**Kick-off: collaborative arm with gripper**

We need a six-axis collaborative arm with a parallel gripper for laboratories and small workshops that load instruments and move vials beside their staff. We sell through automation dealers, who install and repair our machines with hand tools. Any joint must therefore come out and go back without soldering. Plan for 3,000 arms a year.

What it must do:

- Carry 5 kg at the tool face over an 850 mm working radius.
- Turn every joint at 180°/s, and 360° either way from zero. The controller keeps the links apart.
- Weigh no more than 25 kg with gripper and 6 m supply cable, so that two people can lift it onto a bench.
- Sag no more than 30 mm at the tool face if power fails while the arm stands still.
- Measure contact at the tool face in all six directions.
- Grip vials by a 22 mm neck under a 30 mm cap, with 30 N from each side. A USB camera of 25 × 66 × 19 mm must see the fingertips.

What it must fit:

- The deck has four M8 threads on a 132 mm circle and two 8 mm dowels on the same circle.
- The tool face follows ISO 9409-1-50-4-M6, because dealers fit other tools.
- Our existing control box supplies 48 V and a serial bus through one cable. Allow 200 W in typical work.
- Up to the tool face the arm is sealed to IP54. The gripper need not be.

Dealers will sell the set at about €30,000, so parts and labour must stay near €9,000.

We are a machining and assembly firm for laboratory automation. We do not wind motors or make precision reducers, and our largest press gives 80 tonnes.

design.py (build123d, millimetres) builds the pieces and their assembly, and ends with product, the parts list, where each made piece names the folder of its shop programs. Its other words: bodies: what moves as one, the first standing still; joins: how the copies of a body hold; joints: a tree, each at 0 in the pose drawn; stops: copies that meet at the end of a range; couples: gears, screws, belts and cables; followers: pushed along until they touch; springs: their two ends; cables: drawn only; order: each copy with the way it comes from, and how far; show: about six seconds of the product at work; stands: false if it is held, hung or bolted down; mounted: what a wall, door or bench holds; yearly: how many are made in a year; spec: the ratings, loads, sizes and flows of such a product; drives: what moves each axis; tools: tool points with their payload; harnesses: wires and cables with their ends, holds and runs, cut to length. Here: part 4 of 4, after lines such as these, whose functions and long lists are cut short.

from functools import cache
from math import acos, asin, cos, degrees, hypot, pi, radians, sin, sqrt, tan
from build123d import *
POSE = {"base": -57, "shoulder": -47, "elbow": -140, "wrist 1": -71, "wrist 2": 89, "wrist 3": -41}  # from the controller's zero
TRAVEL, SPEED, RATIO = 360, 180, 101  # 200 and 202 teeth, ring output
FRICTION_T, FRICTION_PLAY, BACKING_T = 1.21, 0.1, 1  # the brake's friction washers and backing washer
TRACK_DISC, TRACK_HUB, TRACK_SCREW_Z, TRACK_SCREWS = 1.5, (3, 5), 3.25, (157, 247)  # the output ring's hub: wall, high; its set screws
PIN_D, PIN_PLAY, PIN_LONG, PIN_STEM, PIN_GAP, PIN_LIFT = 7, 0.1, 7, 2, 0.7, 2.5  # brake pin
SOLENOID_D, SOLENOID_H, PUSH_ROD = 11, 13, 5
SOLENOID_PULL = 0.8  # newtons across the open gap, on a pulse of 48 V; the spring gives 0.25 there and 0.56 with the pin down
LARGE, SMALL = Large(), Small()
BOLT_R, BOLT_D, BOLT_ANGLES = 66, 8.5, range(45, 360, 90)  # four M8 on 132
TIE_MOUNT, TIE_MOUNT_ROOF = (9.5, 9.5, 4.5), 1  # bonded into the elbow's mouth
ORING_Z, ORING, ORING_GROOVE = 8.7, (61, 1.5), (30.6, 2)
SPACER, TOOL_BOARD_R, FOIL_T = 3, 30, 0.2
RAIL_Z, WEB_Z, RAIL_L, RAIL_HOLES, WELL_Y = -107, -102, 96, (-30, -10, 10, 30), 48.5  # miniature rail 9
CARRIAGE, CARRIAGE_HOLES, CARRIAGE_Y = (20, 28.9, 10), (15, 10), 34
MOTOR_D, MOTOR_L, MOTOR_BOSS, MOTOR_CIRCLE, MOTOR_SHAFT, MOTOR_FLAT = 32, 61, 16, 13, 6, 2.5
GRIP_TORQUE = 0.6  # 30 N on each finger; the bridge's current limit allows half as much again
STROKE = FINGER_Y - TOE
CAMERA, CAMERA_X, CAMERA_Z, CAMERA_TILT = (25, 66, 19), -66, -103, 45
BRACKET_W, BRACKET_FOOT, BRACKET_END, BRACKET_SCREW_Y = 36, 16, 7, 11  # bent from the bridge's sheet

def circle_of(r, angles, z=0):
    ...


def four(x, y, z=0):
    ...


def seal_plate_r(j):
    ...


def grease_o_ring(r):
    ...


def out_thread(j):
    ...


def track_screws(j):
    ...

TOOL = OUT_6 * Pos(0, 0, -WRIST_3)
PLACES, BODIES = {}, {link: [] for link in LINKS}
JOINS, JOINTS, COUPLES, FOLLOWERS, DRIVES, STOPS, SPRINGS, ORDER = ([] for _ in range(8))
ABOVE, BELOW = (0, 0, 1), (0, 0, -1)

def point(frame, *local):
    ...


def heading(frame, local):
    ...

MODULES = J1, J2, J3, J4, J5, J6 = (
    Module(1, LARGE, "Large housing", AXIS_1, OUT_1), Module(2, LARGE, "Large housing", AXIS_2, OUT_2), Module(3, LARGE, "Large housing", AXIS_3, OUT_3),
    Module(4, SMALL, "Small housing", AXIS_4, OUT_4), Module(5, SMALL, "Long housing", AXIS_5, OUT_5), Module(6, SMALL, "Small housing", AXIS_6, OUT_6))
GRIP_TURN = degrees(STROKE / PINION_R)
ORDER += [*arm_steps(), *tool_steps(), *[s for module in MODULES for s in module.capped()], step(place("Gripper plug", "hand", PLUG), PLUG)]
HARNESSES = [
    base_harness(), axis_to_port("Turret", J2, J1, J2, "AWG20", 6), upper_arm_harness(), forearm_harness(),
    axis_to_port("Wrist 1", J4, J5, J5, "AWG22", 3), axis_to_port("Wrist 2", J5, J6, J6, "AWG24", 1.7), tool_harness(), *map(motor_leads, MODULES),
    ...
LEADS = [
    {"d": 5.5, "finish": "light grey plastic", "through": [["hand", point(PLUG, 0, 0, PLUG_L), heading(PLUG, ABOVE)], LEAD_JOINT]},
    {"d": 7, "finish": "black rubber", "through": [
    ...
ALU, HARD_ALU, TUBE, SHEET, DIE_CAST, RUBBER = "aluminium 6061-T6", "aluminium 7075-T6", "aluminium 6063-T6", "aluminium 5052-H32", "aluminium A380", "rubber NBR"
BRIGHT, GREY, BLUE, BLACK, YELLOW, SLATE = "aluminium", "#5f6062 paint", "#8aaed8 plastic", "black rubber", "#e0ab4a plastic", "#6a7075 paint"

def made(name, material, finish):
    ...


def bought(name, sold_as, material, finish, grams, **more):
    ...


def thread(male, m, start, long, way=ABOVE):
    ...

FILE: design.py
def joint_pieces(j, grams):
    """What one size of joint is built from; grams are those of its bought parts, in the order below."""
    size = j.name
    gear = f"strain wave reducer, high-torque hat type with crossed roller bearing, size {j.size}, {RATIO} to 1 at the ring, {j.gear_average} N m average, {j.gear_peak} N m peak"
    motor = f"frameless torque motor {j.stator_d} x {j.stack}, bore {j.rotor_bore}, {j.motor_torque} N m, {j.per_amp} N m per ampere, 48 V, 3100 rpm"
    ring_threads = [thread(False, j.m, p, out_thread(j)) for p in circle_of(j.out_circle, j.out_angles, j.ring_z)]
    hub_threads = [thread(False, 2, spot.position, TRACK_HUB[0], heading(spot, BELOW)) for spot in track_screws(j)]
    wave = "nested wave spring washer {0} x {1} x {2}, {4} waves, {5} turns, free height {6}, {7} N at {3}"
    parts = [
        ("gear outer ring", gear, "bearing steel", "grey steel", {}), ("gear output ring", gear, "alloy steel", "bright steel", {"threads": ring_threads}),
        ("flexspline", gear, "alloy steel", "blackened steel", {}), ("wave generator", gear, "bearing steel", "bright steel", {}),
        ("stator", motor, "laminated silicon steel", "steel", {}), ("end winding", motor, "copper, potted", "copper", {}),
        ("rotor", motor, "steel ring with neodymium magnets", "nickel", {}),
        *[(f"{where} bearing {side} ring", "thin section ball bearing {} x {} x {}, sealed".format(*bearing), "bearing steel", "ground steel", {})
          for where, bearing in (("front", j.front), ("rear", j.rear)) for side in ("outer", "inner")],
        *[(f"tube bearing {side} ring", "flanged thin section ball bearing {} x {} x {}, shielded".format(*j.steady), "bearing steel", "ground steel", {}) for side in ("outer", "inner")],
        ("bearing wave washer", wave.format(*j.preload), "spring steel", "bright steel", {"flexible": True}),
        ("brake wave spring", wave.format(*j.brake_spring), "spring steel", "bright steel", {"flexible": True}),
        ("backing washer", f"shim washer DIN 988 {j.front[0]} x {j.brake_spring[1]} x {BACKING_T}", "steel", "bright steel", {}),
        *[(f"{where} seal", "slim shaft seal {} x {} x {}, NBR".format(*seal), RUBBER, BLACK, {}) for where, seal in (("shaft", j.shaft_seal), ("output", j.out_seal))],
        ("circlip", f"shaft circlip DIN 471 {j.front[0]} x {j.clip[1]}", "spring steel", "blackened steel", {}),
        ("motor encoder ring", f"axial magnetic encoder ring {2 * j.track_r}, bore {j.front[0]}", "steel with bonded ferrite", "black", {}),
        ("output encoder ring", f"axial magnetic encoder ring {2 * j.track_r}, bore {j.tube[2]}, absolute, on a hub", "steel with bonded ferrite", "black", {"threads": hub_threads})]
    pieces = {**made(f"{size} cap", "ASA", BLUE),  # PC/ASA
              **made(f"{size} cap gasket", "foam", BLACK), **made(f"{size} wear ring", "acetal (POM)", "white plastic"),
              **made(f"{size} output flange", HARD_ALU, BRIGHT), **made(f"{size} rotor shaft", "alloy steel 42CrMo4", "steel"),
              **made(f"{size} cable tube", ALU, BRIGHT), **made(f"{size} seal plate", ALU, BRIGHT), **made(f"{size} brake star", "steel C45", "blackened steel"),
              **made(f"{size} guard plate", SHEET, BRIGHT), **made(f"{size} drive board", "FR4", "green"),
              **made(f"{size} friction washer", "phosphor bronze", "bronze"),
              **{f"{size} {where} seal": {"bought": "ORING {}x{}".format(*grease_o_ring(r))} for where, r in (("plate", seal_plate_r(j)), ("flange", j.pilot_r))}}
    for (name, sold_as, material, finish, more), mass in zip(parts, grams, strict=True):
        pieces |= bought(f"{size} {name}", sold_as, material, finish, mass, **more)
    return pieces


def fasteners():
    pieces, standards = {}, {"Cap screw": "ISO4762", "Button screw": "ISO7380", "Set screw": "ISO4026", "Dowel": "ISO2338"}
    for name in PLACES:
        kind, _, size = name.rpartition(" ")
        if kind in standards:
            pieces[name] = {"bought": f"{standards[kind]} {size}"}
        elif kind == "Countersunk screw":
            long = int(size[3:])
            pieces |= bought(name, f"countersunk screw ISO 14581 {size}, T10", "steel", "steel", 0.06 * long, threads=[thread(True, 3, (0, 0, -1.7), long - 1.7, BELOW)])
        elif kind == "Standoff":
            long = int(size[3:])
            pieces |= bought(name, f"male-female hexagon standoff M3 x {long} + 6, 5.5 across flats, brass", "brass", "nickel", 0.22 * long,
                             threads=[thread(True, 3, (0, 0, 0), 6, BELOW), thread(False, 3, (0, 0, long), 6, BELOW)])
    return pieces


SOLENOID = f"tubular push solenoid 12 V, 1 W, {SOLENOID_D} x {SOLENOID_H}, stroke {PIN_LIFT}, 1 N seated, {SOLENOID_PULL} N at full stroke on a 16 W pulse, for boards"
GUIDE = f"profile rail and carriage miniature 9, standard, {RAIL_L} long, two carriages"
GRIP_MOTOR = f"planetary gear motor {MOTOR_D} mm, 24 V, 60 rpm, {GRIP_TORQUE} N m, encoder"

product = {
    "name": "Six-axis collaborative arm with parallel gripper",
    "yearly": 3000,
    "pieces": {
        **made("Base", ALU, BRIGHT),
        **made("Large housing", DIE_CAST, GREY),
        **made("Small housing", DIE_CAST, GREY),
        **made("Long housing", DIE_CAST, GREY),
        **made("Elbow bend", "aluminium A356", GREY),  # temper T6: solution treated, quenched and aged before it is machined
        **made("Upper tube", TUBE, BRIGHT),
        **made("Upper collar", ALU, BRIGHT),
        **made("Forearm tube", TUBE, BRIGHT),
        **made("Forearm collar", ALU, BRIGHT),
        **made("Forearm end", ALU, BRIGHT),
        **made("Large clamp half", ALU, BRIGHT),
        **made("Forearm clamp half", ALU, BRIGHT),
        **made("Large flat ring", RUBBER, BLACK),
        **made("Forearm flat ring", RUBBER, BLACK),
        **made("Small flat ring", RUBBER, BLACK),
        **made("Brake pin", "alloy steel 42CrMo4", "steel"),
        **made("Brake pin guide", "phosphor bronze", "bronze"),
        **made("Brake pin spring", "spring steel", "steel"),
        **made("Sensor body", ALU, BRIGHT),
        **made("Sensor flexure", HARD_ALU, BRIGHT),
        **made("Tool flange", ALU, BRIGHT),
        **made("Tool board", "FR4", "green"),
        **made("Adapter", "PETG", YELLOW),
        **made("Right finger", "PETG", YELLOW),
        **made("Left finger", "PETG", YELLOW),
        **made("Gripper shell", TUBE, SLATE),
        **made("Gripper lid", ALU, SLATE),
        **made("Gripper bed", ALU, SLATE),
        **made("Jaw", ALU, BRIGHT),
        **made("Rack", "brass C360", "brass"),
        **made("Pinion", "steel C45", "steel"),
        **made("Motor bridge", SHEET, "aluminium"),
        **made("Camera bracket", SHEET, "aluminium"),
        **made("Gripper board", "FR4", "green"),
        **joint_pieces(LARGE, [590, 500, 115, 160, 400, 90, 290, 12, 10, 14, 11, 2.9, 1.5, 1.9, 5.4, 3.7, 4, 7, 1.9, 11, 14]),
        **joint_pieces(SMALL, [180, 145, 45, 32, 69, 22, 49, 4.5, 3.5, 10, 8, 2.2, 1.1, 0.8, 1.3, 1.8, 1.3, 2.5, 0.8, 8, 9]),
        **fasteners(),
        **bought("Encoder reader", "off-axis magnetic encoder reader 4 x 4, 3.3 V, SSI", "epoxy", "black plastic", 0.06),
        **bought("Brake solenoid", SOLENOID, "steel and copper", "zinc steel", 7),
        **bought("Brake solenoid plunger", SOLENOID, "steel", "steel", 1.3),
        **bought("Cable gland", "cable gland M16 x 1.5, 18 across flats, with rubber bend guard, IP68", "brass, blackened", "black plastic", 20, threads=[thread(True, 16, (0, 0, 0), 8, BELOW)]),
        **bought("Tie mount", "cable tie mount {} x {}, for bonding".format(*TIE_MOUNT), "ABS", "white plastic", 0.3),
        **bought("Strain gauge foil", "strain gauge foil with six full bridges of 1000 ohm and leads", "polyimide", "#c98a2b plastic", 0.2),
        "Washer M6": {"bought": "ISO7089 M6"},
        "Tool seal": {"bought": "ORING {}x{}".format(*ORING)},
        **bought("Tool socket", "circular connector M8 A, 8 pins, panel, with leads, 30 V, 1.5 A", "brass", "nickel", 5,
                 threads=[thread(True, 8, (0, 0, 0), 5, BELOW), {**thread(True, 8, (0, 0, 2), 6), "pitch": 1}]),
        **bought("Socket cap", "screw cap for an M8 connector", "brass", "nickel", 2.5, threads=[{**thread(False, 8, (0, 0, 0), 7), "pitch": 1}]),
        **bought("Rail", GUIDE, "bearing steel", "ground steel", 36),
        **bought("Carriage", GUIDE, "bearing steel", "ground steel", 16, threads=[thread(False, 3, p, 3, BELOW) for p in four(*(v / 2 for v in CARRIAGE_HOLES), CARRIAGE[2])]),
        **bought("Gear motor", GRIP_MOTOR, "steel", "zinc steel", 190, threads=[thread(False, 3, p, 5) for p in circle_of(MOTOR_CIRCLE, BOLT_ANGLES)]),
        **bought("Gear motor shaft", GRIP_MOTOR, "steel", "bright steel", 5),
        **bought("Gripper gland", "cable gland M12 x 1.5, nylon, for 3 to 6.5", "PA6", "black plastic", 3.5, threads=[{**thread(True, 12, (0, 0, 0), 8, BELOW), "pitch": 1.5}]),
        **bought("Gland nut", "gland lock nut M12 x 1.5", "brass", "nickel", 2.4, threads=[{**thread(False, 12, (0, 0, 0), 3.5), "pitch": 1.5}]),
        **bought("Gripper coupler", "moulded cable plug M12 A, 4 pins, male, straight", "PVC", "black plastic", 10, threads=[thread(True, 12, (0, 0, 0), 7)]),
        **bought("Gripper plug", "moulded cable plug M12 A, 4 pins, female, straight", "PVC", "black plastic", 14, threads=[thread(False, 12, (0, 0, 0), 7)]),
        **bought("Camera", "USB camera with fixed lead, 5 V, 1 W", "aluminium", "#ddd2c8 paint", 60,
                 threads=[thread(False, 3, (0, y, CAMERA[2] / 2), 5, BELOW) for y in (-BRACKET_SCREW_Y, BRACKET_SCREW_Y)]),
        **bought("Spacer", f"spacer sleeve 6 x 3.2 x {SPACER}", "aluminium", BRIGHT, 0.16),
    },
    "bodies": BODIES,
    "joins": JOINS,
    "joints": JOINTS,  # each module turns 360 both ways with no stop; only the controller keeps the links from meeting, as at the folded elbow
    "couples": COUPLES,
    "followers": FOLLOWERS,
    "drives": DRIVES,
    "stops": STOPS,
    "springs": SPRINGS,
    "tools": [{"on": "Tool flange-1", "at": point(TOOL, 0, 0, 0), "payload_kg": 5}],
    "order": ORDER,  # every screw into metal is set with thread locker, and the gears are greased before their flanges go on
    # Rails. 48 V, 6 A (12 A for seconds) from the control box by the main cable, looped from drive to drive (J1 at the port, J3 at the axis)
    # on to the tool board. It passes each wrist drive ahead of that drive's own 4 A fuse, which carries 1.3 A (2.6 A peak); the tool board has one of 1 A.
    # Wires and plugs bear the 6 A as far as wrist 2, and beyond it the 5 A of the two fuses that are left.
    # The box trips on a short and burns the braking energy; on its stop button the motors brake the arm, and then its contactors cut the rail.
    # Earth: the main cable's earth core and screen end on the base's earth screw; the faces of all seams are masked and left bare.
    # Each drive steps down to 12 V for its gates and to 3.3 V for logic; the tool board to 24 V, 0.6 A for the socket, switched and limited by Q3.
    # The gripper has 24 V by its own M12 lead, fused at 1 A on its board; the camera has 5 V by USB.
    # Joint motors: three half bridges on the joint's drive, J5, by the motor's leads: large 9.7 A rms (12 at peak torque), small 1.4 (2.8).
    # J5 is an MR30 of 15 A on large drives and a JST XH of 3 A on small ones. Amplifiers U3 to U5 read each phase at its shunt by a Kelvin pair.
    # Two channels: controller U9 runs the motor; monitor U10 checks it, reports on its own, and cuts the gates' supply by Q9.
    # Brakes: solenoid K1 on that drive, on 48 V through Q7 (controller) and Q8 (monitor); without power the spring lifts the pin into the star.
    # Encoders: readers U1 (rotor) and U2 (output) on that drive. All nodes share one RS-485 pair (J2, J4), ended on the tool board.
    # Force sensor: tool board J3, by the foil's leads. Tool socket: tool board J4. Gripper motor and encoder: bridge U1, J2 of the gripper board.
    "harnesses": HARNESSES,
    "cables": LEADS,
    "stands": False,
    "mounted": ["Base-1"],
    "show": [{"move": {"shoulder": -48, "elbow": 16, "wrist 1": 20, "wrist 3": 8}, "seconds": 1.2},
             {"move": {"grip": 0.4 * GRIP_TURN}, "seconds": 0.4},
             {"move": {"shoulder": -38, "elbow": 31, "wrist 1": -5}, "seconds": 0.7},
             {"move": {"base": 67, "shoulder": -30, "elbow": 45, "wrist 1": -27, "wrist 2": 35, "wrist 3": 56}, "seconds": 1.2},
             {"move": {"shoulder": -48, "elbow": 16, "wrist 1": 20, "wrist 2": 0}, "seconds": 1},
             {"move": {"grip": 0}, "seconds": 0.4},
             {"move": {name: 0 for name in POSE}, "seconds": 1.4}],
    "spec": {"grams": 21900, "volts": 48, "watts": 200, "mates": [["Base-1", "PCD 132"], ["Tool flange-1", "PCD 50"]],
             "loads": [{"on": "Tool flange-1", "newtons": 49, "way": list(BELOW), "at": point(TOOL, 0, 0, 0)}],
             "work": [{"drive": "grip", "by": "motor", "out": "right finger", "travel": STROKE, "newtons": 30, "rated": 1000 * GRIP_TORQUE}]},
}
